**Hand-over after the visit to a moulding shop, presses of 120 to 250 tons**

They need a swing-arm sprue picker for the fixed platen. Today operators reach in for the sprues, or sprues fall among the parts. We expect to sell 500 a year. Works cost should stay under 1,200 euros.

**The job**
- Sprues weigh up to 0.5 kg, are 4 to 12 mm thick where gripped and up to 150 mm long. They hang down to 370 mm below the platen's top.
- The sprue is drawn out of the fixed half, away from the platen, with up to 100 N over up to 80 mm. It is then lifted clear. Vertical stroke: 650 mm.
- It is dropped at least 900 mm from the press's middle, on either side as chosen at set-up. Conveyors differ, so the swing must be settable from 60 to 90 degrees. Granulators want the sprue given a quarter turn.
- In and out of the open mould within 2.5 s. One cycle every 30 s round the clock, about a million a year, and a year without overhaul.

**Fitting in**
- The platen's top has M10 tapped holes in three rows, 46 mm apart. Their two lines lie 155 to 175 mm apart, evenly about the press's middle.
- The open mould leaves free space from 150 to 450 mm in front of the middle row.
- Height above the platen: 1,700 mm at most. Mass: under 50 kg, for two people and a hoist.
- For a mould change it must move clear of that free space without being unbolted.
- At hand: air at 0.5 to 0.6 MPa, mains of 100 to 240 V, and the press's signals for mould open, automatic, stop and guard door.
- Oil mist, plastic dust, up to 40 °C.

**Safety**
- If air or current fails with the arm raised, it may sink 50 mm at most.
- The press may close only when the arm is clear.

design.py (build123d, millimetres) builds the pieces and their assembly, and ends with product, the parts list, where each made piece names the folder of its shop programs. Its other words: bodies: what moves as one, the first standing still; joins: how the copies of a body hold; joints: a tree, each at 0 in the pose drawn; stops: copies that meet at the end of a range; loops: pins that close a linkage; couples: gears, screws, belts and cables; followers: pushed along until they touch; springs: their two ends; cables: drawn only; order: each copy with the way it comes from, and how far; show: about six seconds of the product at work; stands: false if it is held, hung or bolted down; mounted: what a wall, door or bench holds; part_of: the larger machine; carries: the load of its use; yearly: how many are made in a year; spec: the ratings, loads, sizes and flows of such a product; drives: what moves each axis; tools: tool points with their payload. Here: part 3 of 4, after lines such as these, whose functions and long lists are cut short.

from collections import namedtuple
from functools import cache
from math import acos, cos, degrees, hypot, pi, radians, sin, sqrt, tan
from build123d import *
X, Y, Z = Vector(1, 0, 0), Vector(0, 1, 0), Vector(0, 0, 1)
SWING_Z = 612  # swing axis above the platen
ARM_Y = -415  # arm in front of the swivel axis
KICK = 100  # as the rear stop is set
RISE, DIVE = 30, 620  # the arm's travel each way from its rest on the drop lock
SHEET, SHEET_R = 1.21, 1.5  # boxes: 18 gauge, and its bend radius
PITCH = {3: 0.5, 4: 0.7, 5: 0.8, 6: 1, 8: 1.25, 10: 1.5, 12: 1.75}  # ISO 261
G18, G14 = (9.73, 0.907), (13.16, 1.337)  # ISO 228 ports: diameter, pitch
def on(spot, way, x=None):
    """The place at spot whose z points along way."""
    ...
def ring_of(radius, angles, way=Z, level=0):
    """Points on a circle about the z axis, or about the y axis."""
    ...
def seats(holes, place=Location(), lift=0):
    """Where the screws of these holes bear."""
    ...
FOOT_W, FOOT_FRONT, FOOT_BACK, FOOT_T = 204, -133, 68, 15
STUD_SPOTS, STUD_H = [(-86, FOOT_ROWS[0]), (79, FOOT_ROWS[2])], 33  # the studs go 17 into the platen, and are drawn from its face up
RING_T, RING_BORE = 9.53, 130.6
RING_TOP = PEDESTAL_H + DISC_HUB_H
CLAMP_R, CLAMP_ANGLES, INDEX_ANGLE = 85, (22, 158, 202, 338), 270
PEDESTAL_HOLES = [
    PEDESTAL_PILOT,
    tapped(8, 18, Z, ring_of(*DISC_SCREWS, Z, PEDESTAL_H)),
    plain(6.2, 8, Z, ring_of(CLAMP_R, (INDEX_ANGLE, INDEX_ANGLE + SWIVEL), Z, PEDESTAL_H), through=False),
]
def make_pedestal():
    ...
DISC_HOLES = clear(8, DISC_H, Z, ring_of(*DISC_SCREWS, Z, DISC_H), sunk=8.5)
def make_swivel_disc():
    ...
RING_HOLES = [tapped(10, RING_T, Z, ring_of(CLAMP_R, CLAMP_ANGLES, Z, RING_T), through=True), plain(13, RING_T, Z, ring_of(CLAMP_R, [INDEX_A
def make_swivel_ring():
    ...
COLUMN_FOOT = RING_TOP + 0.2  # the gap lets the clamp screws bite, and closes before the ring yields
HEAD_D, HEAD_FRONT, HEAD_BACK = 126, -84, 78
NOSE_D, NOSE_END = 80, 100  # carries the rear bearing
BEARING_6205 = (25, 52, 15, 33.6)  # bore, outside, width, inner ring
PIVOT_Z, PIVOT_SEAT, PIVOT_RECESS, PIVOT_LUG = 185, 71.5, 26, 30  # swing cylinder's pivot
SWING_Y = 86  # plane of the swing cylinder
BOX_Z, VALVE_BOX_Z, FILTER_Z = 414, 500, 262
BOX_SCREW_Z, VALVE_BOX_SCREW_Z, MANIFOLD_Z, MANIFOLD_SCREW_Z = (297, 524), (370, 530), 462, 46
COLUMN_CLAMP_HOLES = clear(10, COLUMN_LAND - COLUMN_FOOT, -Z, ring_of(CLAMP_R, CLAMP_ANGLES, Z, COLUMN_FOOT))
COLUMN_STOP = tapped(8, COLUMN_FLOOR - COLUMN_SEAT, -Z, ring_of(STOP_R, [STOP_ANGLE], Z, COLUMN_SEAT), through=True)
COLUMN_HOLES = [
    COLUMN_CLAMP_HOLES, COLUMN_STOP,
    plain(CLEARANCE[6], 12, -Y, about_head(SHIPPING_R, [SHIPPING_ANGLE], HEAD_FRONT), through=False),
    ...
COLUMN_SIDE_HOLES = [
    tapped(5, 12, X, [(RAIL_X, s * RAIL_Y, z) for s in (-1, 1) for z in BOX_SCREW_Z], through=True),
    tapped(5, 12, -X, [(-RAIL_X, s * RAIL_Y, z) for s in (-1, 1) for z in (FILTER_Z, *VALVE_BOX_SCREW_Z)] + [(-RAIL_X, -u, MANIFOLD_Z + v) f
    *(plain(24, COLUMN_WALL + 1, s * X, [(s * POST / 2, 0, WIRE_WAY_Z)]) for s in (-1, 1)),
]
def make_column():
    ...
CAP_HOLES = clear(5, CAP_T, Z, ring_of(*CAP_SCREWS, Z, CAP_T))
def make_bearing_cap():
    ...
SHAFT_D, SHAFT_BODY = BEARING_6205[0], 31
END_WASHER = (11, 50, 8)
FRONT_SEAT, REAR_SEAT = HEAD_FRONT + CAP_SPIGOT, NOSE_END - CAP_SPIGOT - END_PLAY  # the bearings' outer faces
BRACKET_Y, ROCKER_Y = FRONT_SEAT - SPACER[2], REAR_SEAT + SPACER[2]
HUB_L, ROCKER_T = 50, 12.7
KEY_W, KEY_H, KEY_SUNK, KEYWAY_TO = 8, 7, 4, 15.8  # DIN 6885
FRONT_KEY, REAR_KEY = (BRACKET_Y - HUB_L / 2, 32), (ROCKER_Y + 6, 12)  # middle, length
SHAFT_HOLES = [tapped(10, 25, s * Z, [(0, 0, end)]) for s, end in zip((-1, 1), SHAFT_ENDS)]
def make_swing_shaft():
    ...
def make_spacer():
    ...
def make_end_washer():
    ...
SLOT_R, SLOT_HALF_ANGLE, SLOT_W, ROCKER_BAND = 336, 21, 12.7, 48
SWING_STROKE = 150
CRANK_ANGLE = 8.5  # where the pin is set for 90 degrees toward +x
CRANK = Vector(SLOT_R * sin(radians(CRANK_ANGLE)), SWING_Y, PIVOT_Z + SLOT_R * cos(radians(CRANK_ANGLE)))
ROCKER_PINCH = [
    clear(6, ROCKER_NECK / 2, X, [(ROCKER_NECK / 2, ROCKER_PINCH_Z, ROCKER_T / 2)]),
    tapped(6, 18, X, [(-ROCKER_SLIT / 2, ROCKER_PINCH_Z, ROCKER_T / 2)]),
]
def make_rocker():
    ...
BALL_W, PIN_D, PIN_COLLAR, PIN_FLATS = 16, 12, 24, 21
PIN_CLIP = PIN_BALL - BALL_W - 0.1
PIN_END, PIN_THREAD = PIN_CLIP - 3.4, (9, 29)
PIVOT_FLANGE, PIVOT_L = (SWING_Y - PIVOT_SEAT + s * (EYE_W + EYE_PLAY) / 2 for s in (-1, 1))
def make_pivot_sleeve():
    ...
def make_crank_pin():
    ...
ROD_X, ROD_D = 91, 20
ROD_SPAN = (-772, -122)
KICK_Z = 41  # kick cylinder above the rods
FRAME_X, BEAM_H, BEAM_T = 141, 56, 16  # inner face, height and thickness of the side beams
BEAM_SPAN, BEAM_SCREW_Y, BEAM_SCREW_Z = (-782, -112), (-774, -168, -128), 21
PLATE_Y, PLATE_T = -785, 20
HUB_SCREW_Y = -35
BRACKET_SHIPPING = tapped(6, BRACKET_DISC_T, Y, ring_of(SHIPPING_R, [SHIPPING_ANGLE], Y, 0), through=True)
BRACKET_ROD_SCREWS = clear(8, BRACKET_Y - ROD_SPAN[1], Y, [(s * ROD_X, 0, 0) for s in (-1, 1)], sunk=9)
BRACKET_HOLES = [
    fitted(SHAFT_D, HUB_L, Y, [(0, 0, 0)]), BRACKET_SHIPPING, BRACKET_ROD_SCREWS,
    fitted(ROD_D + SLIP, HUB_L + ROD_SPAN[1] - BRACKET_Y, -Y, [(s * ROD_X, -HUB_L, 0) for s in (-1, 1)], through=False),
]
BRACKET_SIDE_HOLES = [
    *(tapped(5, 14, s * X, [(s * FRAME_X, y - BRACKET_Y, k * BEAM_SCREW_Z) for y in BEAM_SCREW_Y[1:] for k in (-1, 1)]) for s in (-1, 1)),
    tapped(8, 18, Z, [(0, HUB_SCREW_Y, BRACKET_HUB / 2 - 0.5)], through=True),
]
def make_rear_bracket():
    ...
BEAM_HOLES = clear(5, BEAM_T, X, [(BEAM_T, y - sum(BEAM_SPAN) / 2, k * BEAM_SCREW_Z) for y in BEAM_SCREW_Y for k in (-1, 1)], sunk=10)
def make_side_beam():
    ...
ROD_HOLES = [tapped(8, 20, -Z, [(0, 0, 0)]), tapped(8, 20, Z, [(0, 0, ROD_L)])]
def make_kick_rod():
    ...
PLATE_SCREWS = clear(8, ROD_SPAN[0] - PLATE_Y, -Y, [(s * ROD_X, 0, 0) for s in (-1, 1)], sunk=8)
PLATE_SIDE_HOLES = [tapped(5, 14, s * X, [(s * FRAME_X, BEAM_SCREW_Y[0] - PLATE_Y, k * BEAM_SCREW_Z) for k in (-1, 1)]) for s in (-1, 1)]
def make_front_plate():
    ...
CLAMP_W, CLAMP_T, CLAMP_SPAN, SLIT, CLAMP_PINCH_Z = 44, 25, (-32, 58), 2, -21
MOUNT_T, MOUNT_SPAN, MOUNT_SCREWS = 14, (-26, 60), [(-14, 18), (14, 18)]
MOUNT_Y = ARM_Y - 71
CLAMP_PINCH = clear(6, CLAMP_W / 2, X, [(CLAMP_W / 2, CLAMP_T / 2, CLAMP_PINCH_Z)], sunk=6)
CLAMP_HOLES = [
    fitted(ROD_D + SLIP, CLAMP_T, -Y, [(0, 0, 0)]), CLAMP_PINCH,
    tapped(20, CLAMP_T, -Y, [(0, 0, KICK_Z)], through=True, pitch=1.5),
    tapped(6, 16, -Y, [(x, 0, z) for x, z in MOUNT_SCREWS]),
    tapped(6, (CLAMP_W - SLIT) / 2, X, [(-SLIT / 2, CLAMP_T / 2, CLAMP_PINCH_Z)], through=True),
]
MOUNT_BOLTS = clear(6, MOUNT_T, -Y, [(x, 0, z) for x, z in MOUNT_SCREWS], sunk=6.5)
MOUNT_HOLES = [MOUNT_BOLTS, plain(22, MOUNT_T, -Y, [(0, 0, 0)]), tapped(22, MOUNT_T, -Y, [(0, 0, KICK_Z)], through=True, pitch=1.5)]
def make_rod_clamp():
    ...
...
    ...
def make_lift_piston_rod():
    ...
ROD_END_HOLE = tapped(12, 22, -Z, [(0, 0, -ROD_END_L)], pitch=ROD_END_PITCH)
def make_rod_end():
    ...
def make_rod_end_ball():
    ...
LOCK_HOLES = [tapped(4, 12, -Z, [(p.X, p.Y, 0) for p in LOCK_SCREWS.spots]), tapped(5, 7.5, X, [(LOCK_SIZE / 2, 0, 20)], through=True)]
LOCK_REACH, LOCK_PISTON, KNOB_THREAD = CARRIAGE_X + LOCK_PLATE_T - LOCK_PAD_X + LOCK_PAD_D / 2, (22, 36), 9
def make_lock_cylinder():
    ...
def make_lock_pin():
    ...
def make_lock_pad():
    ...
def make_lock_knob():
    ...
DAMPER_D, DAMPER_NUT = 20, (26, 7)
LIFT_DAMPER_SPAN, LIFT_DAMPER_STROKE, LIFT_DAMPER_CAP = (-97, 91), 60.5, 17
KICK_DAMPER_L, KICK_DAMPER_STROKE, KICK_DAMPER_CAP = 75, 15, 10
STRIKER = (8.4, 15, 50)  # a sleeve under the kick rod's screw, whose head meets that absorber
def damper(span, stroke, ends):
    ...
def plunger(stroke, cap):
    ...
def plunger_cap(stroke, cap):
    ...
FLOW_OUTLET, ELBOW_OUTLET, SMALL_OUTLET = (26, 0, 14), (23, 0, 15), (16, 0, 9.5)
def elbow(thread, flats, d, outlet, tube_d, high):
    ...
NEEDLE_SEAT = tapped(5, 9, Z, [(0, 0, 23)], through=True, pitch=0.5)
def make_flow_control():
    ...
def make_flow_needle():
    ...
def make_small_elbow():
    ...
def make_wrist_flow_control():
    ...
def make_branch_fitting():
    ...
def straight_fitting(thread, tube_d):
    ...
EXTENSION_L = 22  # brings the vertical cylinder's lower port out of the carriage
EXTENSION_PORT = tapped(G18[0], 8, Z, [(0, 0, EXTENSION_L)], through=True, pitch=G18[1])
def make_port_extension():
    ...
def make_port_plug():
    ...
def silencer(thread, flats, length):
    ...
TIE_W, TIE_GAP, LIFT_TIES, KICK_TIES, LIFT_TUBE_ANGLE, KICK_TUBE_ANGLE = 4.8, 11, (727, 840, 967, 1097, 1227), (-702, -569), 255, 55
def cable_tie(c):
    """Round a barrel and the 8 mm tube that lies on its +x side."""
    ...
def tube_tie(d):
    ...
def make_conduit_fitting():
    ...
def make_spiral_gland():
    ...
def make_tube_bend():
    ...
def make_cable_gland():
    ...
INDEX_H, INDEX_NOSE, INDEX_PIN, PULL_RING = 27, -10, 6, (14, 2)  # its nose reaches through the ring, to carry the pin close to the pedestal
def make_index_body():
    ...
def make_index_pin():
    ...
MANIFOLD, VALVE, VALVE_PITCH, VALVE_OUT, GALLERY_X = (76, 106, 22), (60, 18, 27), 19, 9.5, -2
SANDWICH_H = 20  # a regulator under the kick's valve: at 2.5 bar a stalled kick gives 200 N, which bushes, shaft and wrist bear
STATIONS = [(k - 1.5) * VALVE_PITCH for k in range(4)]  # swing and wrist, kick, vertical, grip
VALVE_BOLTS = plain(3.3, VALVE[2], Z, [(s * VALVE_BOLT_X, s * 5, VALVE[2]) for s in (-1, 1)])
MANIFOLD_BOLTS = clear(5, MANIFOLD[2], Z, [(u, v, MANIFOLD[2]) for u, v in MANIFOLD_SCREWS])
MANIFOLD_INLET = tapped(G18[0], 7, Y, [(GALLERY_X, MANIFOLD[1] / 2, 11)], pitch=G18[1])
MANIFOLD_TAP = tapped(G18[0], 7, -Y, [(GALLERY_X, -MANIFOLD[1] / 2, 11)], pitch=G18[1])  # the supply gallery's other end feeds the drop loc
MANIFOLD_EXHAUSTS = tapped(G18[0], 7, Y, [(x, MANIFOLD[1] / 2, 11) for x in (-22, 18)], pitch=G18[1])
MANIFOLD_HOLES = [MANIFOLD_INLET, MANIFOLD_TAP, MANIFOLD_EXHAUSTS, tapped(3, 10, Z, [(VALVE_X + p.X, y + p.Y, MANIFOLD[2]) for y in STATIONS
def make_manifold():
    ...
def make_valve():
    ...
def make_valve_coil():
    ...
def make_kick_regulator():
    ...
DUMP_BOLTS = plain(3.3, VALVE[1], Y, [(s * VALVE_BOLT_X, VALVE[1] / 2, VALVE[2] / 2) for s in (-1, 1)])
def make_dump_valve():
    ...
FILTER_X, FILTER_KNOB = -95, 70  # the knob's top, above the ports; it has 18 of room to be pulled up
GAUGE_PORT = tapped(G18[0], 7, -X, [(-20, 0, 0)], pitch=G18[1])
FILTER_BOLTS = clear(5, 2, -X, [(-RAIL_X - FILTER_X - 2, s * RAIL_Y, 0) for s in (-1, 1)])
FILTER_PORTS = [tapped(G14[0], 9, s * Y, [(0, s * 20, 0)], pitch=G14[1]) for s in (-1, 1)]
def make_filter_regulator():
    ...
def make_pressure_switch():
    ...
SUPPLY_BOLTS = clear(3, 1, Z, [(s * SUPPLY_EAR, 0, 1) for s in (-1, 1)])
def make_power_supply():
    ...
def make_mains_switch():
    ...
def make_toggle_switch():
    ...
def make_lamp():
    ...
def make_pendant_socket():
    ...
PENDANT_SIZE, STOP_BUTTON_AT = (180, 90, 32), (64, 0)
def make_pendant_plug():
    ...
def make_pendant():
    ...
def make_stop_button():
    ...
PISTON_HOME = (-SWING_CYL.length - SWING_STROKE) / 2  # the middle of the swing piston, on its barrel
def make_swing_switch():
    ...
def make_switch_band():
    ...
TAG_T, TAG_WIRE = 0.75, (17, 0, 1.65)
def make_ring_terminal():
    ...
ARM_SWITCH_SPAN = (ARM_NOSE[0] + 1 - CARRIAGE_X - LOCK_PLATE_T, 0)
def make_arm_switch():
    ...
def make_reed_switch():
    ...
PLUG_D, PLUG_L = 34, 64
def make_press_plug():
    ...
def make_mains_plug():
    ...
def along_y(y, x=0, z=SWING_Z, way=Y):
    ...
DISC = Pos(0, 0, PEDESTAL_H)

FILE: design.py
INDEX = Pos(*ring_of(CLAMP_R, [INDEX_ANGLE], Z, COLUMN_FOOT)[0])
CAPS = [along_y(HEAD_FRONT, way=-Y), along_y(NOSE_END)]
BEARINGS = [along_y(FRONT_SEAT), along_y(REAR_SEAT, way=-Y)]
END_WASHERS = [along_y(BRACKET_Y - HUB_L, way=-Y), along_y(ROCKER_Y + ROCKER_T)]
ROCKER = along_y(ROCKER_Y + ROCKER_T, way=-Y)
CRANK_PIN = along_y(ROCKER_Y, CRANK.X, CRANK.Z)
PIVOT = Vector(0, SWING_Y, PIVOT_Z)
SWING_LINE = Pos(PIVOT) * Rot(0, CRANK_ANGLE, 0)
SWING_BARREL = SWING_LINE * Pos(0, 0, SWING_EYE + SWING_CYL.length)
SWING_SWITCHES = [SWING_BARREL * Pos(0, 0, PISTON_HOME + out) * Rot(0, 0, 90) for out in (0, SWING_STROKE)]
BRACKET, PLATE = Pos(0, BRACKET_Y, SWING_Z), Pos(0, PLATE_Y, SWING_Z)
BEAMS = [Pos(s * FRAME_X, sum(BEAM_SPAN) / 2, SWING_Z) * Rot(0, 90 - 90 * s, 0) for s in (-1, 1)]
MOUNT = Pos(-ROD_X, MOUNT_Y, SWING_Z)
CLAMPS = [MOUNT * Pos(0, MOUNT_T, 0), Pos(-ROD_X, ARM_Y + HOUSING_SPAN[1] + KICK, SWING_Z)]
KICK_BARREL = on((-ROD_X, KICK_SHOULDER, SWING_Z + KICK_Z), Y, Z)
KICK_DAMPER = along_y(ARM_Y + EAR_HALF + STRIKER[2] + 8 + KICK + KICK_DAMPER_CAP + 1.5, -ROD_X, SWING_Z + KICK_Z, -Y)
LIFT_BARREL = CARRIAGE * on((-SIDE_X, 0, LIFT_SEAT), -Z, Y)
LIFT_DAMPER = CARRIAGE * Pos(SIDE_X, 0, 0)
LIFT_PLUNGERS = [LIFT_DAMPER * on((0, 0, z), way, Y) for z, way in ((LIFT_DAMPER_SPAN[1], Z), (LIFT_DAMPER_SPAN[0] + RISE, -Z))]
SHELVES = [CARRIAGE * on((s * CARRIAGE_X, 0, SHELF_Z), -Z, -s * X) for s in (-1, 1)]
GLANDS = [CARRIAGE * Pos(s * GLAND_X, 0, SHELF_Z) for s in (-1, 1)]
LOCK_PLATE = on((CARRIAGE_X, ARM_Y, LOCK_Z), X, Y)
LOCK = LOCK_PLATE * Pos(0, 0, LOCK_PLATE_T)
ARM_PLATE, STOP_PLATE = Pos(0, ARM_Y, ARM_PLATE_Z), Pos(0, ARM_Y, STOP_PLATE_Z)
TUBE_BEND = Pos(0, ARM_Y, TUBE_Z + TUBE_L)
PINION = ARM_PLATE * Pos(0, 0, RACK_Z)
RACK = ARM_PLATE * on((-RACK_STROKE / 2, RACK_Y, RACK_Z), X, -Z)
WRIST_CAPS = [ARM_PLATE * on((s * WRIST_X, RACK_Y, RACK_Z), s * X, Y) for s in (-1, 1)]
WRIST_BEARINGS = [PINION * on((0, 0, s * PINION_SEAT), s * Z) for s in (1, -1)]
GRIPPER = Pos(0, ARM_Y, GRIPPER_Z)
CLAMP_CAP = GRIPPER * on((0, -SHAFT_FLAT, -CLAMP_CAP_H / 2), -Y, X)
HOUSING = GRIPPER * Pos(0, 0, -GRIPPER_H)
PISTON = HOUSING * Pos(0, 0, PISTON_DEPTH)
JAWS = [HOUSING * Rot(0, 0, angle) * Pos(JAW_X, 0, JAW_Z) for angle in (180, 0)]
CONTROL_FACE = CONTROL.place * Pos(0, 0, CONTROL.deep + SHEET)
CONTROL_BOARD = CONTROL.place * Pos(0, BOARD_Y, STANDOFF_H)
EARTH_STUDS = [CONTROL.place * on(h.spots[0] - h.way * SHEET, -h.way, x) for h, x in ((CONTROL_EARTH, Z), (COVER_EARTH, -Y))]
EARTH_LAYER = NUTS[4][1] + TAG_T
EARTH_NUTS = [EARTH_STUDS[k] * Pos(0, 0, level) for k, level in ((0, 0), (0, EARTH_LAYER), (0, 2 * EARTH_LAYER + TAG_T), (1, 0), (1, EARTH_LAYER))]
EARTH_TAGS = [EARTH_NUTS[k] * Pos(0, 0, NUTS[4][1] + lift) * Rot(0, 0, angle) for k, lift, angle in ((0, 0, -90), (1, 0, 0), (1, TAG_T, -45), (3, 0, 0))]  # cord, supply, both ends of the cover's wire
POWER = CONTROL.place * Pos(0, SUPPLY_Y, STANDOFF_H)
VALVE_BLOCK = VALVES.place * Pos(0, MANIFOLD_Z - VALVE_BOX_Z, SHEET)
VALVE_PLACES = [VALVE_BLOCK * Pos(VALVE_X, y, MANIFOLD[2] + SANDWICH_H * (k == 1)) for k, y in enumerate(STATIONS)]
DUMP = VALVES.place * on((VALVE_X, DUMP_Y + VALVE[2] / 2, STANDOFF_H + VALVE[1] / 2), -Y, X)
FILTER = Pos(FILTER_X, 0, FILTER_Z)
FILTER_ELBOWS = [FILTER * on((0, -20, 0), -Y, -X), FILTER * on((0, 20, 0), Y, Vector(-1, 0, -0.4))]
GAUGE = FILTER * on(GAUGE_PORT.spots[0], -X, Z)
CONDUIT_ENDS = [*seats(VALVE_CONDUIT, VALVES.place), GLANDS[0]]
WRIST_FLOWS = [p * Pos(0, 0, WRIST_CAP_T) for p in WRIST_CAPS]
SMALL_ELBOWS = [LOCK * on(LOCK_HOLES[1].spots[0], X, Z), PINION * Pos(0, 0, PINION_TOP) * Rot(0, 0, 225)]
MANIFOLD_ELBOW = VALVE_BLOCK * on(MANIFOLD_TAP.spots[0], MANIFOLD_TAP.way, Z + X / 6)
REED = GRIPPER * Pos(-SENSOR_SLOT_X, -GRIPPER_Y, SENSOR_SCREW_Z)
PRESS_PLUG, MAINS_PLUG = on((-108, 62, PLUG_D / 2), (-5, -3, 0)), on((-20, 150, PLUG_D / 2), (-2, 1, 0))
PENDANT, PENDANT_PLUG = Pos(-150, 320, 0) * Rot(0, 0, 115), CONTROL.place * on(CONTROL_SOCKET.spots[0], -Y, X)


def port_place(barrel_place, c, k, outlet):
    port = ports(c)[k]
    return barrel_place * on(port.spots[0], port.way, outlet)


EXTENSION = port_place(LIFT_BARREL, LIFT_CYL, 0, Z)
FLOWS = [port_place(SWING_BARREL, SWING_CYL, 0, -Z), port_place(SWING_BARREL, SWING_CYL, 1, Z), port_place(LIFT_BARREL, LIFT_CYL, 1, Z), EXTENSION * Pos(0, 0, EXTENSION_L)]
KICK_FLOWS = [port_place(KICK_BARREL, KICK_CYL, 0, Vector(0, -1, -1.7)), port_place(KICK_BARREL, KICK_CYL, 1, Z)]
MANIFOLD_FITTING = seats(MANIFOLD_INLET, VALVE_BLOCK)[0]
OUTLETS = [p * Pos(s * VALVE_OUT, 0, VALVE[2] - 5) for p in VALVE_PLACES for s in (-1, 1)]
GRIP_IDLE, GRIP_LIVE = OUTLETS[6:]  # the grip valve feeds the first without current, so that one is plugged
BRANCHES = [OUTLETS[0] * Rot(0, 0, 180), OUTLETS[1]]  # the wrist shares the swing's valve
KICK_LOOP = [Vector(p) for p in ((-46, -451, 505), (-60, -490, 468), (-60, -560, 474), (-60, -618, 528))]  # corners of the tube that hangs under the frame
LOCK_LOOP = [Vector(x, ARM_Y + y, z) for x, y, z in ((100, 30, 580), (142, 26.5, 530), (142, 26.5, 480))]


def midway(corners):
    return [on((a + b) / 2, b - a) for a, b in zip(corners, corners[1:])]


def inside(holes, place):
    """The far side of holes in sheet."""
    return [p * Pos(0, 0, -holes.depth) * Rot(180, 0, 0) for p in seats(holes, place)]


if __name__ == "__main__":
    flow_needle, grommet, circlip, jaw, roller = make_flow_needle(), make_grommet(), make_circlip(), make_jaw(), make_roller()
    bearing_cap, spacer, end_washer, side_beam, kick_rod = make_bearing_cap(), make_spacer(), make_end_washer(), make_side_beam(), make_kick_rod()
    rod_clamp, bush_spacer, wrist_cap, flow_control, small_elbow = make_rod_clamp(), make_bush_spacer(), make_wrist_cap(), make_flow_control(), make_small_elbow()
    valve, valve_coil, swing_switch, cable_gland, conduit_fitting = make_valve(), make_valve_coil(), make_swing_switch(), make_cable_gland(), make_conduit_fitting()
    lift_tie, kick_tie, lift_plunger = cable_tie(LIFT_CYL), cable_tie(KICK_CYL), plunger(LIFT_DAMPER_STROKE, LIFT_DAMPER_CAP)
    wrist_flow_control, bore_clip, ring_terminal, switch_band = make_wrist_flow_control(), make_bore_clip(), make_ring_terminal(), make_switch_band()
    exhaust, rack_seal, cap_seal = silencer((G18[0], 5.5), 13, 18), o_ring(12.4, 2), o_ring(17.5, 2)
    clinch_nut = lathed((2, -0.9), (CLINCH_HOLE / 2, -0.9), (CLINCH_HOLE / 2, 0), (3.95, 0), (3.95, 2), (2, 2))
    tube_bush, branch_fitting, loop_tie, lock_tie = flanged_bush(*TUBE_BUSH), make_branch_fitting(), tube_tie(8), tube_tie(4)
    assembly = Compound(children=[
        Location() * make_pedestal(),  # Pedestal-1
        *[Pos(x, y, 0) * dowel(10, STUD_H) for x, y in STUD_SPOTS],  # Platen stud
        *[Pos(x, y, FOOT_T) * tube(*WASHERS[10]) for x, y in STUD_SPOTS],  # Stud washer
        *[Pos(x, y, FOOT_T + WASHERS[10][2]) * nut(10) for x, y in STUD_SPOTS],  # Stud nut
        DISC * make_swivel_disc(),  # Swivel disc-1
        *[p * cap_screw(8, 25) for p in seats(DISC_HOLES, DISC)],  # Disc screw
        Pos(0, 0, RING_TOP - RING_T) * make_swivel_ring(),  # Swivel ring-1
        Location() * make_column(),  # Column-1
        seats(COLUMN_STOP)[0] * cap_screw(8, 12),  # Swivel stop screw-1
        *[p * tube(*WASHERS[10]) for p in inside(COLUMN_CLAMP_HOLES, Location())],  # Swivel washer
        *[p * Pos(0, 0, WASHERS[10][2]) * cap_screw(10, 30) for p in inside(COLUMN_CLAMP_HOLES, Location())],  # Swivel screw
        INDEX * make_index_body(),  # Index plunger-1
        INDEX * make_index_pin(),  # Index pin-1
        along_y(0) * make_swing_shaft(),  # Swing shaft-1
        *[p * inner_ring(*BEARING_6205) for p in BEARINGS],  # Swing bearing inner ring
        *[p * outer_ring(*BEARING_6205) for p in BEARINGS],  # Swing bearing outer ring
        *[p * bearing_cap for p in CAPS],  # Bearing cap
        *[q * button_screw(5, 16) for p in CAPS for q in seats(CAP_HOLES, p)],  # Bearing cap screw
        *[along_y(y) * spacer for y in (BRACKET_Y, REAR_SEAT)],  # Spacer
        on((0, FRONT_KEY[0], SWING_Z + KEY_SUNK - SHAFT_D / 2), -Z, X) * parallel_key(FRONT_KEY[1], True),  # Frame key-1
        on((0, REAR_KEY[0], SWING_Z + KEY_SUNK - SHAFT_D / 2), -Z, X) * parallel_key(REAR_KEY[1], False),  # Rocker key-1
        *[p * end_washer for p in END_WASHERS],  # End washer
        *[p * Pos(0, 0, END_WASHER[2]) * cap_screw(10, 30) for p in END_WASHERS],  # Shaft end screw
        ROCKER * make_rocker(),  # Rocker-1
        seats(ROCKER_PINCH[0], ROCKER)[0] * cap_screw(6, 45),  # Rocker screw-1
        CRANK_PIN * make_crank_pin(),  # Crank pin-1
        CRANK_PIN * Pos(0, 0, ROCKER_T) * tube(*CRANK_WASHER),  # Crank washer-1
        CRANK_PIN * Pos(0, 0, ROCKER_T + CRANK_WASHER[2]) * nut(12),  # Crank nut-1
        CRANK_PIN * Pos(0, 0, PIN_CLIP - 1.05) * circlip,  # Circlip-1
        SWING_BARREL * make_swing_cylinder(),  # Swing cylinder-1
        SWING_BARREL * make_swing_piston_rod(),  # Swing piston rod-1
        *[p * swing_switch for p in SWING_SWITCHES],  # Swing switch
        *[p * switch_band for p in SWING_SWITCHES],  # Switch band
        SWING_LINE * Pos(0, 0, SLOT_R - ROD_END_L - 6) * nut(12, 18, 6),  # Rod end nut-1
        SWING_LINE * Pos(0, 0, SLOT_R) * make_rod_end(),  # Rod end-1
        SWING_LINE * Pos(0, 0, SLOT_R) * make_rod_end_ball(),  # Rod end ball-1
        along_y(PIVOT_SEAT, 0, PIVOT_Z) * make_pivot_sleeve(),  # Pivot sleeve-1
        along_y(PIVOT_SEAT + PIVOT_L, 0, PIVOT_Z) * tube(*PIVOT_WASHER),  # Pivot washer-1
        along_y(PIVOT_SEAT + PIVOT_L + PIVOT_WASHER[2], 0, PIVOT_Z) * cap_screw(8, 45),  # Pivot screw-1
        *[p * flow_control for p in FLOWS],  # Flow control
        *[p * flow_needle for p in FLOWS],  # Flow needle
        BRACKET * make_rear_bracket(),  # Rear bracket-1
        BRACKET * Pos(0, HUB_SCREW_Y, SHAFT_D / 2 - 0.02 + 20) * hex_bolt(8, 20),  # Hub screw-1

        inside(BRACKET_SHIPPING, BRACKET)[0] * tube(*WASHERS[6]),  # Blanking washer-1
        inside(BRACKET_SHIPPING, BRACKET)[0] * Pos(0, 0, WASHERS[6][2]) * cap_screw(6, 12),  # Blanking screw-1
        *[along_y(ROD_SPAN[0], s * ROD_X) * kick_rod for s in (-1, 1)],  # Kick rod
        *[p * cap_screw(8, 30) for p in seats(BRACKET_ROD_SCREWS, BRACKET)],  # Rear rod screw
        PLATE * make_front_plate(),  # Front plate-1
        *[p * cap_screw(8, 20) for p in seats(PLATE_SCREWS, PLATE)],  # Front rod screw
        *[p * side_beam for p in BEAMS],  # Side beam
        *[q * cap_screw(5, 16) for p in BEAMS for q in seats(BEAM_HOLES, p)],  # Beam screw
        *[p * rod_clamp for p in CLAMPS],  # Rod clamp
        *[seats(CLAMP_PINCH, p)[0] * cap_screw(6, 35) for p in CLAMPS],  # Rod clamp screw
        MOUNT * make_cylinder_plate(),  # Cylinder plate-1
        *[p * cap_screw(6, 20) for p in seats(MOUNT_BOLTS, MOUNT)],  # Cylinder plate screw
        KICK_BARREL * make_kick_cylinder(),  # Kick cylinder-1
        KICK_BARREL * make_kick_piston_rod(),  # Kick piston rod-1
        MOUNT * along_y(0, 0, KICK_Z, -Y) * nut(NOSE_THREAD[0], *NOSE_NUT),  # Nose nut-1
        CARRIAGE * along_y(EAR_HALF, -ROD_X, KICK_Z) * tube(*STRIKER),  # Striker sleeve-1
        CARRIAGE * along_y(EAR_HALF + STRIKER[2], -ROD_X, KICK_Z) * cap_screw(8, 80),  # Kick rod screw-1
        *[p * flow_control for p in KICK_FLOWS],  # Kick flow control
        *[p * flow_needle for p in KICK_FLOWS],  # Kick flow needle
        *[along_y(y + s * TIE_GAP / 2, -ROD_X, SWING_Z + KICK_Z, -Y) * Rot(0, 0, KICK_TUBE_ANGLE) * kick_tie for y in KICK_TIES for s in (-1, 1)],  # Kick cable tie
        *[p * loop_tie for p in midway(KICK_LOOP)],  # Loop cable tie
        *[p * lock_tie for p in midway(LOCK_LOOP)],  # Lock cable tie
        KICK_DAMPER * damper((-KICK_DAMPER_L, 0), KICK_DAMPER_STROKE, [1]),  # Kick absorber-1
        KICK_DAMPER * plunger(KICK_DAMPER_STROKE, KICK_DAMPER_CAP),  # Kick absorber plunger-1
        KICK_DAMPER * plunger_cap(KICK_DAMPER_STROKE, KICK_DAMPER_CAP),  # Kick absorber cap-1
        CLAMPS[1] * along_y(CLAMP_T, 0, KICK_Z) * nut(DAMPER_D, *DAMPER_NUT),  # Absorber nut-1
        CARRIAGE * make_carriage(),  # Carriage-1
        *[CARRIAGE * along_y(BALL_BUSH_Y - ahead, s * ROD_X, 0, -Y) * tube(*BALL_BUSH) for ahead in (BUSH_PITCH, 0) for s in (-1, 1)],  # Ball bush
        *[CARRIAGE * along_y(BALL_BUSH_Y - BUSH_PITCH, s * ROD_X, 0) * bush_spacer for s in (-1, 1)],  # Bush spacer
        *[CARRIAGE * along_y(BALL_BUSH_Y + 0.05, s * ROD_X, 0) * bore_clip for s in (-1, 1)],  # Bore circlip
        *[CARRIAGE * on((0, 0, z), s * Z) * tube_bush for s, z in zip((-1, 1), CARRIAGE_SPAN)],  # Tube bush
        *[seats(h, CARRIAGE)[0] * tube(*KEEPER_WASHER) for h in KEEPER_HOLES],  # Keeper washer
        *[seats(h, CARRIAGE, KEEPER_WASHER[2])[0] * button_screw(4, 8) for h in KEEPER_HOLES],  # Keeper screw
        LIFT_BARREL * make_lift_cylinder(),  # Vertical cylinder-1
        LIFT_BARREL * Pos(0, 0, RISE) * make_lift_piston_rod(),  # Vertical piston rod-1
        CARRIAGE * Pos(-SIDE_X, 0, COLLAR_Z) * make_nose_collar(),  # Nose collar-1
        CARRIAGE * along_y(COLLAR_GROOVE[0] / 2, -SIDE_X, COLLAR_SCREW_Z) * dog_screw(6, 10),  # Collar set screw-1
        EXTENSION * make_port_extension(),  # Port extension-1
        *[Pos(-SIDE_X, ARM_Y, z + s * TIE_GAP / 2) * Rot(0, 0, LIFT_TUBE_ANGLE) * lift_tie for z in LIFT_TIES for s in (-1, 1)],  # Cable tie
        LIFT_DAMPER * damper(LIFT_DAMPER_SPAN, LIFT_DAMPER_STROKE, [-1, 1]),  # Vertical absorber-1
        *[p * lift_plunger for p in LIFT_PLUNGERS],  # Vertical absorber plunger
        *[p * plunger_cap(LIFT_DAMPER_STROKE, LIFT_DAMPER_CAP) for p in LIFT_PLUNGERS],  # Vertical absorber cap
        *[LIFT_DAMPER * on((0, 0, z), s * Z) * nut(DAMPER_D, *DAMPER_NUT) for s, z in zip((-1, 1), CARRIAGE_SPAN)],  # Absorber nut
        SHELVES[0] * make_conduit_bracket(),  # Conduit bracket-1
        SHELVES[1] * make_sleeve_bracket(),  # Sleeve bracket-1
        *[q * cap_screw(5, 10) for p in SHELVES for q in seats(SHELF_SCREWS, p)],  # Conduit bracket screw
        *[p * conduit_fitting for p in CONDUIT_ENDS],  # Conduit fitting
        GLANDS[1] * make_spiral_gland(),  # Spiral gland-1
        *[p * nut(CONDUIT_THREAD, 38, 7) for p in (*inside(VALVE_CONDUIT, VALVES.place), GLANDS[0] * on((0, 0, -SHELF_T), -Z))],  # Conduit nut
        GLANDS[1] * on((0, 0, -SHELF_T), -Z) * nut(SPIRAL_THREAD, 30, 6),  # Spiral gland nut-1
        LOCK_PLATE * make_lock_plate(),  # Lock plate-1
        *[p * cap_screw(5, 16) for p in seats(LOCK_PLATE_SCREWS, LOCK_PLATE)],  # Lock plate screw
        LOCK * make_lock_cylinder(),  # Lock cylinder-1
        LOCK * make_lock_pin(),  # Lock pin-1
        LOCK * Pos(0, 0, LOCK_L + 6) * make_lock_knob(),  # Lock knob-1
        *[p * button_screw(4, 16) for p in inside(LOCK_SCREWS, LOCK_PLATE)],  # Lock cylinder screw
        LOCK * Pos(0, UP_SWITCH_Z - LOCK_Z, 0) * make_arm_switch(),  # Arm switch-1
        Pos(0, ARM_Y, TUBE_Z) * make_guide_tube(),  # Guide tube-1
        TUBE_BEND * make_tube_bend(),  # Tube bend relief-1
        STOP_PLATE * make_stop_plate(),  # Stop plate-1
        seats(STOP_PINCH, STOP_PLATE)[0] * cap_screw(6, 35),  # Stop plate screw-1
        ARM_PLATE * make_arm_plate(),  # Arm plate-1
        ARM_PLATE * make_tube_cap(),  # Tube cap-1
        *[p * cap_screw(5, 40) for p in seats(TUBE_CAP_SCREWS, ARM_PLATE)],  # Tube cap screw
        ARM_PLATE * on((LOCK_PAD_X, 0, 0), -Z, X) * make_lock_pad(),  # Lock pad-1
        ARM_PLATE * on((-SIDE_X, 0, 0), -Z, Y) * nut(8),  # Piston rod nut-1
        ARM_PLATE * make_wrist_body(),  # Wrist body-1
        *[p * cap_screw(5, 16) for p in seats(ARM_PLATE_SCREWS, ARM_PLATE)],  # Wrist screw
        RACK * make_wrist_rack(),  # Wrist rack-1
        *[RACK * Pos(0, 0, s * RACK_SEAL) * rack_seal for s in (-1, 1)],  # Rack seal
        *[p * wrist_cap for p in WRIST_CAPS],  # Wrist cap
        *[p * Pos(0, 0, -0.75) * cap_seal for p in WRIST_CAPS],  # Wrist cap seal
        *[q * cap_screw(3, 12) for p in WRIST_CAPS for q in seats(WRIST_CAP_SCREWS, p)],  # Wrist cap screw
        *[p * Pos(0, 0, -BUMPER_PROUD) * tube(*BUMPER) for p in WRIST_CAPS],  # Rack bumper
        *[p * wrist_flow_control for p in WRIST_FLOWS],  # Wrist flow control
        *[p * small_elbow for p in SMALL_ELBOWS],  # Small elbow
        PINION * make_wrist_pinion(),  # Wrist pinion-1
        *[p * inner_ring(*BEARING_6901) for p in WRIST_BEARINGS],  # Wrist bearing inner ring
        *[p * outer_ring(*BEARING_6901) for p in WRIST_BEARINGS],  # Wrist bearing outer ring
        *[p * Pos(0, 0, BEARING_6901[2] + 0.05) * circlip for p in WRIST_BEARINGS],  # Circlip
        seats(PINION_SEAL, GRIPPER, -PINION_SEAL.depth / 2)[0] * o_ring(5, 2),  # Pinion seal-1
        GRIPPER * make_gripper_body(),  # Gripper body-1
        CLAMP_CAP * make_clamp_cap(),  # Clamp cap-1
        *[p * cap_screw(4, 16) for p in seats(CLAMP_CAP_SCREWS, CLAMP_CAP)],  # Clamp cap screw
        seats(GRIPPER_SIDE_HOLES[0], GRIPPER)[0] * make_port_plug(),  # Port plug-1
        seats(GRIPPER_SIDE_HOLES[0], GRIPPER)[1] * silencer((5, PORT_THREAD), 8, 5),  # Vent silencer-1
        REED * make_reed_switch(),  # Grip switch-1
        REED * on((0, 0, 0), -Y) * button_screw(3, 8),  # Grip switch screw-1
        PISTON * make_gripper_piston(),  # Gripper piston-1
        PISTON * make_wedge(),  # Wedge-1
        PISTON * Pos(0, 0, PISTON_SEAL[2] + PISTON_SEAL[1] / 2) * o_ring(18.4, 2),  # Piston seal-1
        PISTON * Pos(0, 0, -PISTON_POCKET.depth) * tube(0, *MAGNET),  # Piston magnet-1
        HOUSING * Pos(0, 0, HOUSING_SPIGOT) * make_piston_spring(),  # Piston spring-1
        HOUSING * make_jaw_housing(),  # Jaw housing-1
        *[p * cap_screw(4, 16) for p in seats(HOUSING_SCREWS, HOUSING)],  # Jaw housing screw
        *[p * dowel(3, 2 * GRIPPER_Y) for p in seats(KEEPER_PIN_HOLES, HOUSING, -2 * GRIPPER_Y)],  # Keeper pin
        *[p * jaw for p in JAWS],  # Jaw
        *[p * along_y(-GRIPPER_Y, 0, 0) * dowel(4, 2 * GRIPPER_Y) for p in JAWS],  # Jaw pin
        *[p * along_y(-ROLLER[2] / 2, *ROLLER_AT) * roller for p in JAWS],  # Roller
        *[p * along_y(-JAW_T / 2, *ROLLER_AT) * dowel(3, JAW_T) for p in JAWS],  # Roller pin
        HOUSING * on((-JAW_X - JAW_SPRING_SEAT, 0, JAW_Z + JAW_SPRING_Z), X) * make_jaw_spring(),  # Jaw spring-1
        CONTROL.place * make_control_tray(),  # Control tray-1
        CONTROL.place * make_control_cover(),  # Control cover-1
        VALVES.place * make_valve_tray(),  # Valve tray-1
        VALVES.place * make_valve_cover(),  # Valve cover-1
        *[p * button_screw(5, 10) for p in seats(CONTROL_SCREWS, CONTROL.place) + seats(VALVE_SCREWS, VALVES.place)],  # Tray screw
        *[p * clinch_nut for case, sets in ((CONTROL, CONTROL_CLINCH), (VALVES, VALVE_CLINCH)) for h in sets for p in inside(h, case.place)],  # Clinch nut
        *[p * button_screw(4, 8) for case, sets in ((CONTROL, CONTROL_COVER_SCREWS), (VALVES, VALVE_COVER_SCREWS)) for h in sets for p in seats(h, case.place)],  # Cover screw
        *[p * grommet for p in seats(CONTROL_GROMMET, CONTROL.place) + seats(VALVE_GROMMET, VALVES.place) + seats(VALVE_OUTLETS, VALVES.place)],  # Grommet
        *[CONTROL.place * Pos(x, y, 0) * tube(3, STANDOFF_HOLE, STANDOFF_H) for x, y in STANDOFFS],  # Standoff
        *[VALVES.place * Pos(x, y, 0) * tube(3, STANDOFF_HOLE, STANDOFF_H) for x, y in DUMP_STANDOFFS],  # Standoff
        CONTROL_BOARD * make_control_board(),  # Control board-1
        POWER * make_power_supply(),  # Power supply-1
        *[p * button_screw(3, 6) for p in seats(BOARD_HOLES, CONTROL_BOARD) + seats(SUPPLY_BOLTS, POWER)],  # Board screw
        *[p * cable_gland for p in seats(CONTROL_GLANDS, CONTROL.place)],  # Cable gland
        *[p * nut(20, 24, 5) for p in inside(CONTROL_GLANDS, CONTROL.place)],  # Gland nut
        seats(CONTROL_SOCKET, CONTROL.place)[0] * make_pendant_socket(),  # Pendant socket-1
        inside(CONTROL_SOCKET, CONTROL.place)[0] * nut(16, 19, 3),  # Socket nut-1
        seats(CONTROL_EARTH, CONTROL.place)[0] * button_screw(4, 16),  # Earth screw-1
        seats(COVER_EARTH, CONTROL.place)[0] * button_screw(4, 10),  # Cover earth screw-1
        *[p * nut(4) for p in EARTH_NUTS],  # Earth nut
        *[p * ring_terminal for p in EARTH_TAGS],  # Ring terminal
        CONTROL_FACE * Pos(*MAINS_SWITCH) * make_mains_switch(),  # Mains switch-1
        CONTROL_FACE * Pos(*LAMP_AT) * make_lamp(),  # Power lamp-1
        CONTROL_FACE * Pos(*TOGGLE_AT) * make_toggle_switch(),  # Toggle switch-1
        CONTROL_FACE * Pos(*TOGGLE_AT) * nut(6, 9, 2),  # Toggle nut-1
        VALVE_BLOCK * make_manifold(),  # Manifold-1
        *[p * cap_screw(5, 35) for p in seats(MANIFOLD_BOLTS, VALVE_BLOCK)],  # Manifold screw
        *[p * exhaust for p in seats(MANIFOLD_EXHAUSTS, VALVE_BLOCK)],  # Silencer
        MANIFOLD_FITTING * straight_fitting((G18[0], 5.5), 8),  # Tube fitting-1
        MANIFOLD_ELBOW * elbow((G18[0], 5.5), 13, 12, SMALL_OUTLET, 4, 17),  # Manifold elbow-1
        VALVE_PLACES[1] * Pos(0, 0, -SANDWICH_H) * make_kick_regulator(),  # Kick regulator-1
        *[p * valve for p in VALVE_PLACES[:3]],  # Valve
        *[p * valve_coil for p in VALVE_PLACES[:3]],  # Valve coil
        VALVE_PLACES[3] * valve,  # Grip valve-1
        VALVE_PLACES[3] * valve_coil,  # Grip valve coil-1
        *[q * cap_screw(3, 35) for k in (0, 2, 3) for q in seats(VALVE_BOLTS, VALVE_PLACES[k])],  # Valve screw
        *[q * cap_screw(3, 55) for q in seats(VALVE_BOLTS, VALVE_PLACES[1])],  # Kick valve screw
        *[p * branch_fitting for p in BRANCHES],  # Branch fitting
        GRIP_LIVE * tube(4.2, 8.2, 18),  # Outlet reducer-1
        GRIP_IDLE * tube(0, 8.2, 22),  # Outlet plug-1
        DUMP * make_dump_valve(),  # Dump valve-1
        DUMP * valve_coil,  # Dump valve coil-1
        *[p * cap_screw(3, 25) for p in seats(DUMP_BOLTS, DUMP)],  # Dump valve screw
        FILTER * make_filter_regulator(),  # Filter regulator-1
        GAUGE * make_pressure_switch(),  # Pressure switch-1
        *[p * cap_screw(5, 12) for p in seats(FILTER_BOLTS, FILTER)],  # Regulator screw
        FILTER_ELBOWS[0] * elbow((G14[0], 7), 16, 16, ELBOW_OUTLET, 8, 23),  # Regulator elbow-1
        FILTER_ELBOWS[1] * elbow((G14[0], 7), 16, 16, ELBOW_OUTLET, 10, 23),  # Supply elbow-1
        PENDANT_PLUG * make_pendant_plug(),  # Pendant plug-1
        PENDANT * make_pendant(),  # Pendant-1
        PENDANT * Pos(*STOP_BUTTON_AT, PENDANT_SIZE[2]) * make_stop_button(),  # Stop button-1
        PRESS_PLUG * make_press_plug(),  # Press plug-1
        MAINS_PLUG * make_mains_plug(),  # Mains plug-1
    ])


# ================================================================ the product
def xyz(v):
    return [round(c, 3) for c in Vector(v)]


def copies(*names):
    """("Pin", 3) gives Pin-1 to Pin-3, ("Pin", 2, 3) Pin-2 and Pin-3, "Pin" Pin-1."""
    out = []
    for name in names:
        name, *n = (name, 1) if isinstance(name, str) else name
        out += [f"{name}-{k}" for k in range(n[0] if len(n) > 1 else 1, n[-1] + 1)]
    return out


def one(name, k):
    return (name, k, k)


def female(*sets):
    return [{"male": False, "d": h.d, "pitch": h.pitch, "from": xyz(p - h.way * (h.sink[1] if h.sink else 0)), "to": xyz(p - h.way * h.depth)} for h in sets if h.kind == "tapped" for p in h.spots]


def thread(d, pitch, low, high, male=True):
    return [{"male": male, "d": d, "pitch": pitch, "from": [0, 0, low], "to": [0, 0, high]}]


def made(name, material, finish, threads=(), **more):
    return {name: {"folder": name.lower().replace(" ", "_"), "material": material, "finish": finish, **({"threads": list(threads)} if threads else {}), **more}}


def unit(name, bought, material, finish, grams, threads=(), **more):
    return {name: {"bought": bought, "material": material, "finish": finish, "grams": grams, **({"threads": list(threads)} if threads else {}), **more}}


ORANGE, BLACK_STEEL, BLACK_ALU = "#f0552a paint", "blackened steel", "#2e2e30 anodised aluminium"
ALU, CAST_ALU = "aluminium 6061-T6", "aluminium A356"
SWING_UNIT = "round air cylinder 40 x 150, bushed rear eye, magnet piston, adjustable cushions, 754 N at 6 bar"
KICK_UNIT = "round air cylinder 32 x 250, long tapped rod, cushioned, 483 N at 6 bar"
LIFT_UNIT = "round air cylinder 20 x 650, long rod, 188 N at 6 bar"
LOCK_UNIT = "compact air cylinder 20 x 15, through rod with knob, put out by a 25 N spring, drawn in with 141 N at 6 bar"
LIFT_ABSORBER, KICK_ABSORBER = "double-ended shock absorber M20 x 1.5, 60 mm each way, spring return", "shock absorber M20 x 1.5, 15 mm, spring return"
INDEX_UNIT, ROD_END_UNIT = "index plunger M12x1.5 with pull ring, long pin 6, travel 6", "female rod end for cylinders, ISO 8139, M12 x 1.25, bore 12, 19 kN"
FLOW_UNIT, GRIP_VALVE_UNIT = "one-way flow control elbow G1/8, 8 mm tube, 10 bar", "pneumatic solenoid valve 5/2 for manifolds, 8 mm push-in outlets, 24 V DC 2.5 W"
VALVE_UNIT = "pneumatic solenoid valve 5/3 for manifolds, closed centre, two coils at one end, hand overrides, 8 mm push-in outlets, 24 V DC 2.5 W"
DUMP_UNIT = "pneumatic solenoid valve 3/2, normally closed and venting, with silencer, 8 mm push-in ports, 24 V DC 2.5 W"
PENDANT_UNIT = "hand terminal with display, keys, start contact and a two-pole latching stop button, serial, 24 V 60 mA"
SWITCH_UNIT = "magnetic cylinder switch with band clip for a 45 mm barrel, PNP, 24 V 10 mA"
BLACK_SCREWS = {
    "Disc screw": "M8x25", "Swivel stop screw": "M8x12", "Swivel screw": "M10x30", "Shaft end screw": "M10x30", "Rocker screw": "M6x45", "Blanking screw": "M6x12",
    "Rear rod screw": "M8x30", "Front rod screw": "M8x20", "Beam screw": "M5x16", "Rod clamp screw": "M6x35", "Cylinder plate screw": "M6x20", "Kick rod screw": "M8x80",
    "Conduit bracket screw": "M5x10", "Lock plate screw": "M5x16", "Stop plate screw": "M6x35", "Wrist screw": "M5x16", "Clamp cap screw": "M4x16", "Jaw housing screw": "M4x16",
    "Manifold screw": "M5x35", "Valve screw": "M3x35", "Kick valve screw": "M3x55", "Dump valve screw": "M3x25", "Regulator screw": "M5x12", "Pivot screw": "M8x45", "Tube cap screw": "M5x40",
}
STANDARD = {
    "Stud washer": "ISO7089 M10", "Stud nut": "ISO4032 M10", "Swivel washer": "ISO7089 M10", "Bearing cap screw": "ISO7380 M5x16", "Crank nut": "ISO4032 M12",
    "Rod end nut": "ISO4035 M12x1.25", "Hub screw": "ISO4017 M8x20", "Blanking washer": "ISO7089 M6", "Lock cylinder screw": "ISO7380 M4x16", "Piston rod nut": "ISO4032 M8",
    "Wrist cap screw": "ISO4762 M3x12", "Jaw pin": "ISO2338 4x28", "Roller pin": "ISO2338 3x14", "Piston magnet": "MAGNET 10x3", "Tray screw": "ISO7380 M5x10", "Clinch nut": "CLINCH M4",
    "Cover screw": "ISO7380 M4x8", "Standoff": "STANDOFF M3x8", "Board screw": "ISO7380 M3x6", "Grip switch screw": "ISO7380 M3x8", "Earth screw": "ISO7380 M4x16", "Earth nut": "ISO4032 M4",
    "Cover earth screw": "ISO7380 M4x10", "Keeper screw": "ISO7380 M4x8", "Keeper pin": "ISO2338 3x28",
    "Swing bearing inner ring": "BEARING 6205", "Swing bearing outer ring": "BEARING 6205", "Wrist bearing inner ring": "BEARING 6901", "Wrist bearing outer ring": "BEARING 6901",
    "Rack seal": "ORING 12.4x2", "Wrist cap seal": "ORING 17.5x2", "Pinion seal": "ORING 5x2", "Piston seal": "ORING 18.4x2",
}
PIECES = {
    **made("Pedestal", CAST_ALU, ORANGE, female(*PEDESTAL_HOLES)),
    **made("Swivel disc", "mild steel S235", BLACK_STEEL),
    **made("Swivel ring", "structural steel S355", BLACK_STEEL, female(*RING_HOLES)),
    **made("Column", CAST_ALU, ORANGE, female(*COLUMN_HOLES, *COLUMN_SIDE_HOLES)),
    **made("Bearing cap", ALU, ORANGE),
    **made("Swing shaft", "steel C45", "steel", female(*SHAFT_HOLES)),
    **made("Spacer", "free-cutting steel 11SMnPb30", BLACK_STEEL),
    **made("End washer", "free-cutting steel 11SMnPb30", BLACK_STEEL),
    **made("Rocker", "mild steel S235", ORANGE, female(*ROCKER_PINCH)),
    **made("Crank pin", "steel C45", BLACK_STEEL, thread(PIN_D, PITCH[PIN_D], *PIN_THREAD)),
    **made("Pivot sleeve", "alloy steel 42CrMo4", BLACK_STEEL),
    **made("Rear bracket", CAST_ALU, ORANGE, female(*BRACKET_HOLES, *BRACKET_SIDE_HOLES)),
    **made("Side beam", "aluminium 6063-T6", "aluminium"),
    **made("Kick rod", "hardened shaft steel", "chrome", female(*ROD_HOLES)),
    **made("Front plate", ALU, ORANGE, female(*PLATE_SIDE_HOLES)),
    **made("Rod clamp", ALU, BLACK_ALU, female(*CLAMP_HOLES)),
    **made("Cylinder plate", ALU, "aluminium", female(*MOUNT_HOLES)),
    **made("Carriage", CAST_ALU, ORANGE, female(*CARRIAGE_HOLES, *CARRIAGE_SIDE_HOLES)),
    **made("Bush spacer", ALU, "aluminium"),
    **made("Nose collar", "free-cutting steel 11SMnPb30", BLACK_STEEL, female(COLLAR_THREAD)),
    **made("Conduit bracket", "steel DC01", ORANGE), **made("Sleeve bracket", "steel DC01", ORANGE),

    **made("Lock plate", ALU, "aluminium", female(*LOCK_PLATE_HOLES)),
    **made("Guide tube", "steel C45", "chrome"),
    **made("Stop plate", ALU, "aluminium", female(*STOP_PLATE_HOLES)),
    **made("Arm plate", ALU, BLACK_ALU, female(*ARM_PLATE_HOLES)),
    **made("Tube cap", ALU, BLACK_ALU),
    **made("Wrist body", ALU, BLACK_ALU, female(*WRIST_HOLES)),
    **made("Wrist cap", ALU, "aluminium", female(*WRIST_CAP_HOLES)),
    **made("Wrist rack", "brass C360", "brass"),
    **made("Wrist pinion", "alloy steel 42CrMo4", "steel", female(*PINION_HOLES)),
    **made("Gripper body", ALU, "aluminium", female(*GRIPPER_HOLES, *GRIPPER_SIDE_HOLES)),
    **made("Clamp cap", ALU, "aluminium"),
    **made("Gripper piston", "brass C360", "brass"),
    **made("Wedge", "steel C45", "steel"),
    **made("Piston spring", "spring steel", "steel"),
    **made("Jaw housing", ALU, "#9a8f84 anodised aluminium"),
    **made("Jaw", "steel C45", "nickel"),
    **made("Roller", "bearing steel 100Cr6", "steel"),
    **made("Jaw spring", "stainless steel 304", "stainless steel"),
    **made("Control tray", "steel DC01", ORANGE), **made("Control cover", "steel DC01", ORANGE),
    **made("Valve tray", "steel DC01", ORANGE), **made("Valve cover", "steel DC01", ORANGE),
    **made("Control board", "FR4", "green plastic"),
    **{name: {"bought": f"ISO4762 {size}", "finish": BLACK_STEEL} for name, size in BLACK_SCREWS.items()},
    **{name: {"bought": size} for name, size in STANDARD.items()},
    **unit("Platen stud", "stud DIN 976 M10 x 50", "steel", BLACK_STEEL, 26, thread(10, 1.5, 0, STUD_H), hosted=True),
    **unit("Index plunger", INDEX_UNIT, "steel", ORANGE, 21, thread(12, 1.5, INDEX_NOSE, INDEX_H)), **unit("Index pin", INDEX_UNIT, "steel", "steel", 14),
    **unit("Swing switch", SWITCH_UNIT, "pbt", "black plastic", 6), **unit("Switch band", SWITCH_UNIT, "stainless steel", "stainless steel", 5, flexible=True),
    **unit("Arm switch", "inductive proximity switch M12 x 1 with nut and plug, 4 mm on all metals, PNP, 24 V 10 mA", "brass", "grey plastic", 30, thread(12, 1, *ARM_SWITCH_SPAN)),
    **unit("Grip switch", "reed switch for a 4.8 mm groove, slotted for one screw, 24 V 10 mA", "pa6", "grey plastic", 3),
    **unit("Frame key", "parallel key DIN6885 A 8 x 7 x 32", "steel C45", "steel", 13), **unit("Rocker key", "parallel key DIN6885 B 8 x 7 x 12", "steel C45", "steel", 5),
    **unit("Circlip", "shaft circlip DIN 471 12 x 1, groove 11.5 x 1.1", "spring steel", BLACK_STEEL, 0.5, flexible=True),
    **unit("Bore circlip", "bore circlip DIN 472 32 x 1.2, groove 33.7 x 1.3", "spring steel", BLACK_STEEL, 2.3, flexible=True),
    **unit("Keeper washer", "large or penny washer ISO7093 M4, 12 x 1, zinc steel", "mild steel", "zinc steel", 0.8),
    **unit("Crank washer", "conical spring washer DIN 6796 M12, 13 x 29 x 3", "spring steel", BLACK_STEEL, 12),
    **unit("Pivot washer", "hardened washer DIN 6340 M8, 8.4 x 23 x 4", "steel", BLACK_STEEL, 11),
    **unit("Collar set screw", "set screw with dog point, ISO 4028 M6 x 10", "steel", BLACK_STEEL, 1.3, thread(6, PITCH[6], 3.6, 10)),
    **unit("Lock pad", "nylon cheese-head screw DIN 84 M5 x 8", "pa66", "black plastic", 0.4, thread(5, PITCH[5], -8, 0)),
    **unit("Rack bumper", "bumper ring 11 x 15 x 2, urethane rubber, 90 Shore A", "rubber", "black rubber", 0.2),
    **unit("Swing cylinder", SWING_UNIT, "aluminium", "aluminium", 560, female(*ports(SWING_CYL))),
    **unit("Swing piston rod", SWING_UNIT, "steel", "chrome", 460, thread(12, ROD_END_PITCH, SWING_TIP - 30, SWING_TIP)),
    **unit("Rod end", ROD_END_UNIT, "steel", "zinc steel", 81, female(ROD_END_HOLE)), **unit("Rod end ball", ROD_END_UNIT, "bearing steel", "chrome", 26),
    **unit("Flow control", FLOW_UNIT, "pbt", "black plastic", 14, thread(*G18, -5.5, 0) + female(NEEDLE_SEAT)), **unit("Flow needle", FLOW_UNIT, "brass", "brass", 6, thread(5, 0.5, 17, 23)),
    **unit("Kick flow control", FLOW_UNIT + ", grey", "pbt", "light grey plastic", 14, thread(*G18, -5.5, 0) + female(NEEDLE_SEAT)),
    **unit("Kick flow needle", FLOW_UNIT + ", grey", "brass", "nickel", 6, thread(5, 0.5, 17, 23)),
    **unit("Kick cylinder", KICK_UNIT, "aluminium", "aluminium", 380, female(*ports(KICK_CYL)) + thread(*NOSE_THREAD, 0, KICK_CYL.nose)),
    **unit("Nose nut", "cylinder nose nut M22 x 1.5, 30 across flats", "steel", "zinc steel", 19, thread(*NOSE_THREAD, 0, NOSE_NUT[1], False)),
    **unit("Kick piston rod", KICK_UNIT, "steel", "chrome", 340, female(KICK_ROD_HOLE)),
    **unit("Vertical cylinder", LIFT_UNIT, "aluminium", "aluminium", 410, female(*ports(LIFT_CYL)) + thread(*NOSE_THREAD, 0, LIFT_CYL.nose)),
    **unit("Vertical piston rod", LIFT_UNIT, "steel", "chrome", 345, thread(8, 1.25, LIFT_TIP - 22, LIFT_TIP)),
    **unit("Lock cylinder", LOCK_UNIT, "aluminium", "aluminium", 150, female(*LOCK_HOLES)), **unit("Lock pin", LOCK_UNIT, "steel", "chrome", 70, thread(6, 1, LOCK_L + 6, LOCK_L + 6 + KNOB_THREAD)),
    **unit("Lock knob", LOCK_UNIT, "pa6", "black plastic", 9, thread(6, 1, 0, KNOB_THREAD, False)),
    **unit("Kick absorber", KICK_ABSORBER, "steel", BLACK_STEEL, 130, thread(DAMPER_D, 1.5, -KICK_DAMPER_L, 0)), **unit("Kick absorber plunger", KICK_ABSORBER, "steel", "chrome", 14),
    **unit("Vertical absorber", LIFT_ABSORBER, "steel", "nickel", 310, thread(DAMPER_D, 1.5, *LIFT_DAMPER_SPAN)), **unit("Vertical absorber plunger", LIFT_ABSORBER, "steel", "chrome", 26),
    **unit("Kick absorber cap", KICK_ABSORBER, "acetal (POM)", "black plastic", 2), **unit("Vertical absorber cap", LIFT_ABSORBER, "acetal (POM)", "black plastic", 3),
    **unit("Striker sleeve", "steel spacer sleeve 8.4 x 15 x 50", "steel", BLACK_STEEL, 47),
    **unit("Absorber nut", "lock nut M20 x 1.5, 26 across flats", "steel", BLACK_STEEL, 14, thread(DAMPER_D, 1.5, 0, DAMPER_NUT[1], False)),
    **unit("Ball bush", "linear ball bush LM20UU, 20 x 32 x 42, 880 N", "bearing steel", "ground steel", 87),
    **unit("Tube bush", "flanged plain bush 30 x 36 x 26, flange 42, plastic", "acetal (POM)", "dark grey plastic", 9),
    **unit("Tube fitting", "push-in pneumatic fitting G1/8 with inner hexagon, 8 mm tube, straight, 10 bar", "brass", "nickel", 12, thread(*G18, -5.5, 0)),
    **unit("Port extension", "port extension G1/8 x 22, male and female, 10 bar", "brass", "nickel", 20, thread(*G18, -5.5, 0) + female(EXTENSION_PORT)),
    **unit("Small elbow", "all-metal banjo elbow M5, push-in for 4 mm tube, 10 bar", "brass", "nickel", 5, thread(5, 0.8, -4, 0)),
    **unit("Wrist flow control", "one-way flow control elbow M5, meter-out, 4 mm tube, 10 bar", "brass", "nickel", 7, thread(5, 0.8, -4, 0)),
    **unit("Manifold elbow", "banjo elbow G1/8, push-in for 4 mm tube, 10 bar", "brass", "nickel", 12, thread(*G18, -5.5, 0)),
    **unit("Branch fitting", "plug-in Y fitting, 8 mm stem, for an 8 and a 4 mm tube, 10 bar", "pbt", "black plastic", 6),
    **unit("Supply elbow", "banjo elbow G1/4, push-in for 10 mm tube, 10 bar", "brass", "light grey plastic", 22, thread(*G14, -7, 0)),
    **unit("Regulator elbow", "banjo elbow G1/4, push-in for 8 mm tube, 10 bar", "brass", "light grey plastic", 21, thread(*G14, -7, 0)),
    **unit("Silencer", "sintered silencer G1/8", "bronze", "brass", 9, thread(*G18, -5.5, 0)),
    **unit("Port plug", "screw plug M5 with seal", "brass", "brass", 2, thread(5, 0.8, -PORT_THREAD, 0)), **unit("Vent silencer", "sintered silencer M5", "bronze", "brass", 2, thread(5, 0.8, -PORT_THREAD, 0)),
    **unit("Cable tie", "cable tie 4.8 x 150, nylon, 220 N", "pa66", "black plastic", 1, flexible=True), **unit("Kick cable tie", "cable tie 4.8 x 200, nylon, 220 N", "pa66", "black plastic", 1.3, flexible=True),
    **unit("Loop cable tie", "cable tie 2.5 x 100, nylon, 80 N", "pa66", "black plastic", 0.2, flexible=True), **unit("Lock cable tie", "cable tie 2.5 x 60, nylon, 80 N", "pa66", "black plastic", 0.15, flexible=True),
    **unit("Conduit fitting", "corrugated conduit fitting M32 x 1.5, for 33 mm conduit", "pa6", "black plastic", 28, thread(CONDUIT_THREAD, 1.5, -11, 0)),
    **unit("Spiral gland", "cable gland M25 x 1.5 with spiral bend relief", "pa6", "black plastic", 32, thread(SPIRAL_THREAD, 1.5, -11, 0)),
    **unit("Conduit nut", "gland lock nut M32 x 1.5", "pa6", "black plastic", 4, thread(CONDUIT_THREAD, 1.5, 0, 7, False)),
    **unit("Spiral gland nut", "gland lock nut M25 x 1.5", "pa6", "black plastic", 3, thread(SPIRAL_THREAD, 1.5, 0, 6, False)),
    **unit("Tube bend relief", "push-on ribbed rubber elbow for a 30 mm tube", "rubber", "black rubber", 22),
    **unit("Cable gland", "cable gland M20 x 1.5, 6 to 12 mm", "pa6", "black plastic", 11, thread(20, 1.5, -9, 0)),
    **unit("Gland nut", "gland lock nut M20 x 1.5", "pa6", "black plastic", 2, thread(20, 1.5, 0, 5, False)),
    **unit("Grommet", "push-in rubber grommet with a tapered lip, for a 20 mm hole, 20 x 15, 1.2 mm panel", "rubber", "black rubber", 2, flexible=True),
    **unit("Pendant socket", "keyed round panel socket M16 x 1, front mounting, 9 poles, 125 V 5 A", "brass", "nickel", 12, thread(16, 1, -11, 0) + thread(16, 1, 2, 8)),
    **unit("Pendant plug", "keyed angled cable plug with coupling ring M16 x 1, 9 poles, 125 V 5 A", "brass", "black plastic", 22, thread(16, 1, 2, 8, False)),
    **unit("Pendant", PENDANT_UNIT, "abs", "dark grey plastic", 280), **unit("Stop button", PENDANT_UNIT, "pa66", "red plastic", 20),
    **unit("Socket nut", "panel nut M16 x 1", "brass", "nickel", 3, thread(16, 1, 0, 3, False)),
    **unit("Power supply", "enclosed power supply 24 V 25 W, 1.1 A, 100 to 240 V, fused, 78 x 51 x 28, with mounting ears", "aluminium", "aluminium", 200),
    **unit("Ring terminal", "sleeved ring tag for an M4 stud, 0.5 to 1.5 mm2, 19 A", "copper, tinned", "tin", 0.6),
    **unit("Mains switch", "rectangular rocker switch 31 x 25, cut-out 28.5 x 22, 2-pole, 250 V 16 A", "pa66", "black plastic", 12),
    **unit("Power lamp", "snap-in LED pilot lamp 6 mm, 24 V 0.2 W", "pc", "dark red plastic", 1),
    **unit("Toggle switch", "long-lever toggle switch, M6 bush, single pole, 24 V 1 A", "brass", "chrome", 5, thread(6, 0.75, -SHEET, 6)),
    **unit("Toggle nut", "panel nut M6 x 0.75", "brass", "chrome", 0.5, thread(6, 0.75, 0, 2, False)),
    **unit("Manifold", "valve manifold, 4 stations, G1/8", "aluminium", "aluminium", 330, female(*MANIFOLD_HOLES)),
    **unit("Valve", VALVE_UNIT, "aluminium", "aluminium", 70), **unit("Valve coil", VALVE_UNIT, "pa6 over copper", "black plastic", 70),
    **unit("Grip valve", GRIP_VALVE_UNIT, "aluminium", "aluminium", 70), **unit("Grip valve coil", GRIP_VALVE_UNIT, "pa6 over copper", "black plastic", 55),
    **unit("Dump valve", DUMP_UNIT, "aluminium", "aluminium", 80), **unit("Dump valve coil", DUMP_UNIT, "pa6 over copper", "black plastic", 55),
    **unit("Kick regulator", "sandwich pressure regulator for one manifold station, 1 to 7 bar, set to 2.5", "aluminium", "aluminium", 75),
    **unit("Outlet reducer", "plug-in reducer, 8 to 4 mm tube, 10 bar", "pbt", "black plastic", 2), **unit("Outlet plug", "blanking plug for an 8 mm push-in outlet", "pbt", "black plastic", 1),
    **unit("Press plug", "keyed round cable plug, 16 poles, to the press, 24 V 2 A", "pa6", "black plastic", 45), **unit("Mains plug", "moulded mains plug with earth pin, 250 V 10 A", "pvc", "black plastic", 40),
    **unit("Filter regulator", "filter-regulator G1/4 with bracket, 0.5 to 8.5 bar", "aluminium", "light grey paint", 260, female(GAUGE_PORT, *FILTER_PORTS)),
    **unit("Pressure switch", "pressure gauge G1/8 with a switch contact, set to open under 4 bar, 10 bar, 24 V 1 A", "brass", "light grey paint", 70, thread(*G18, -5.5, 0)),
}

BODIES = {
    "base": copies("Pedestal"),
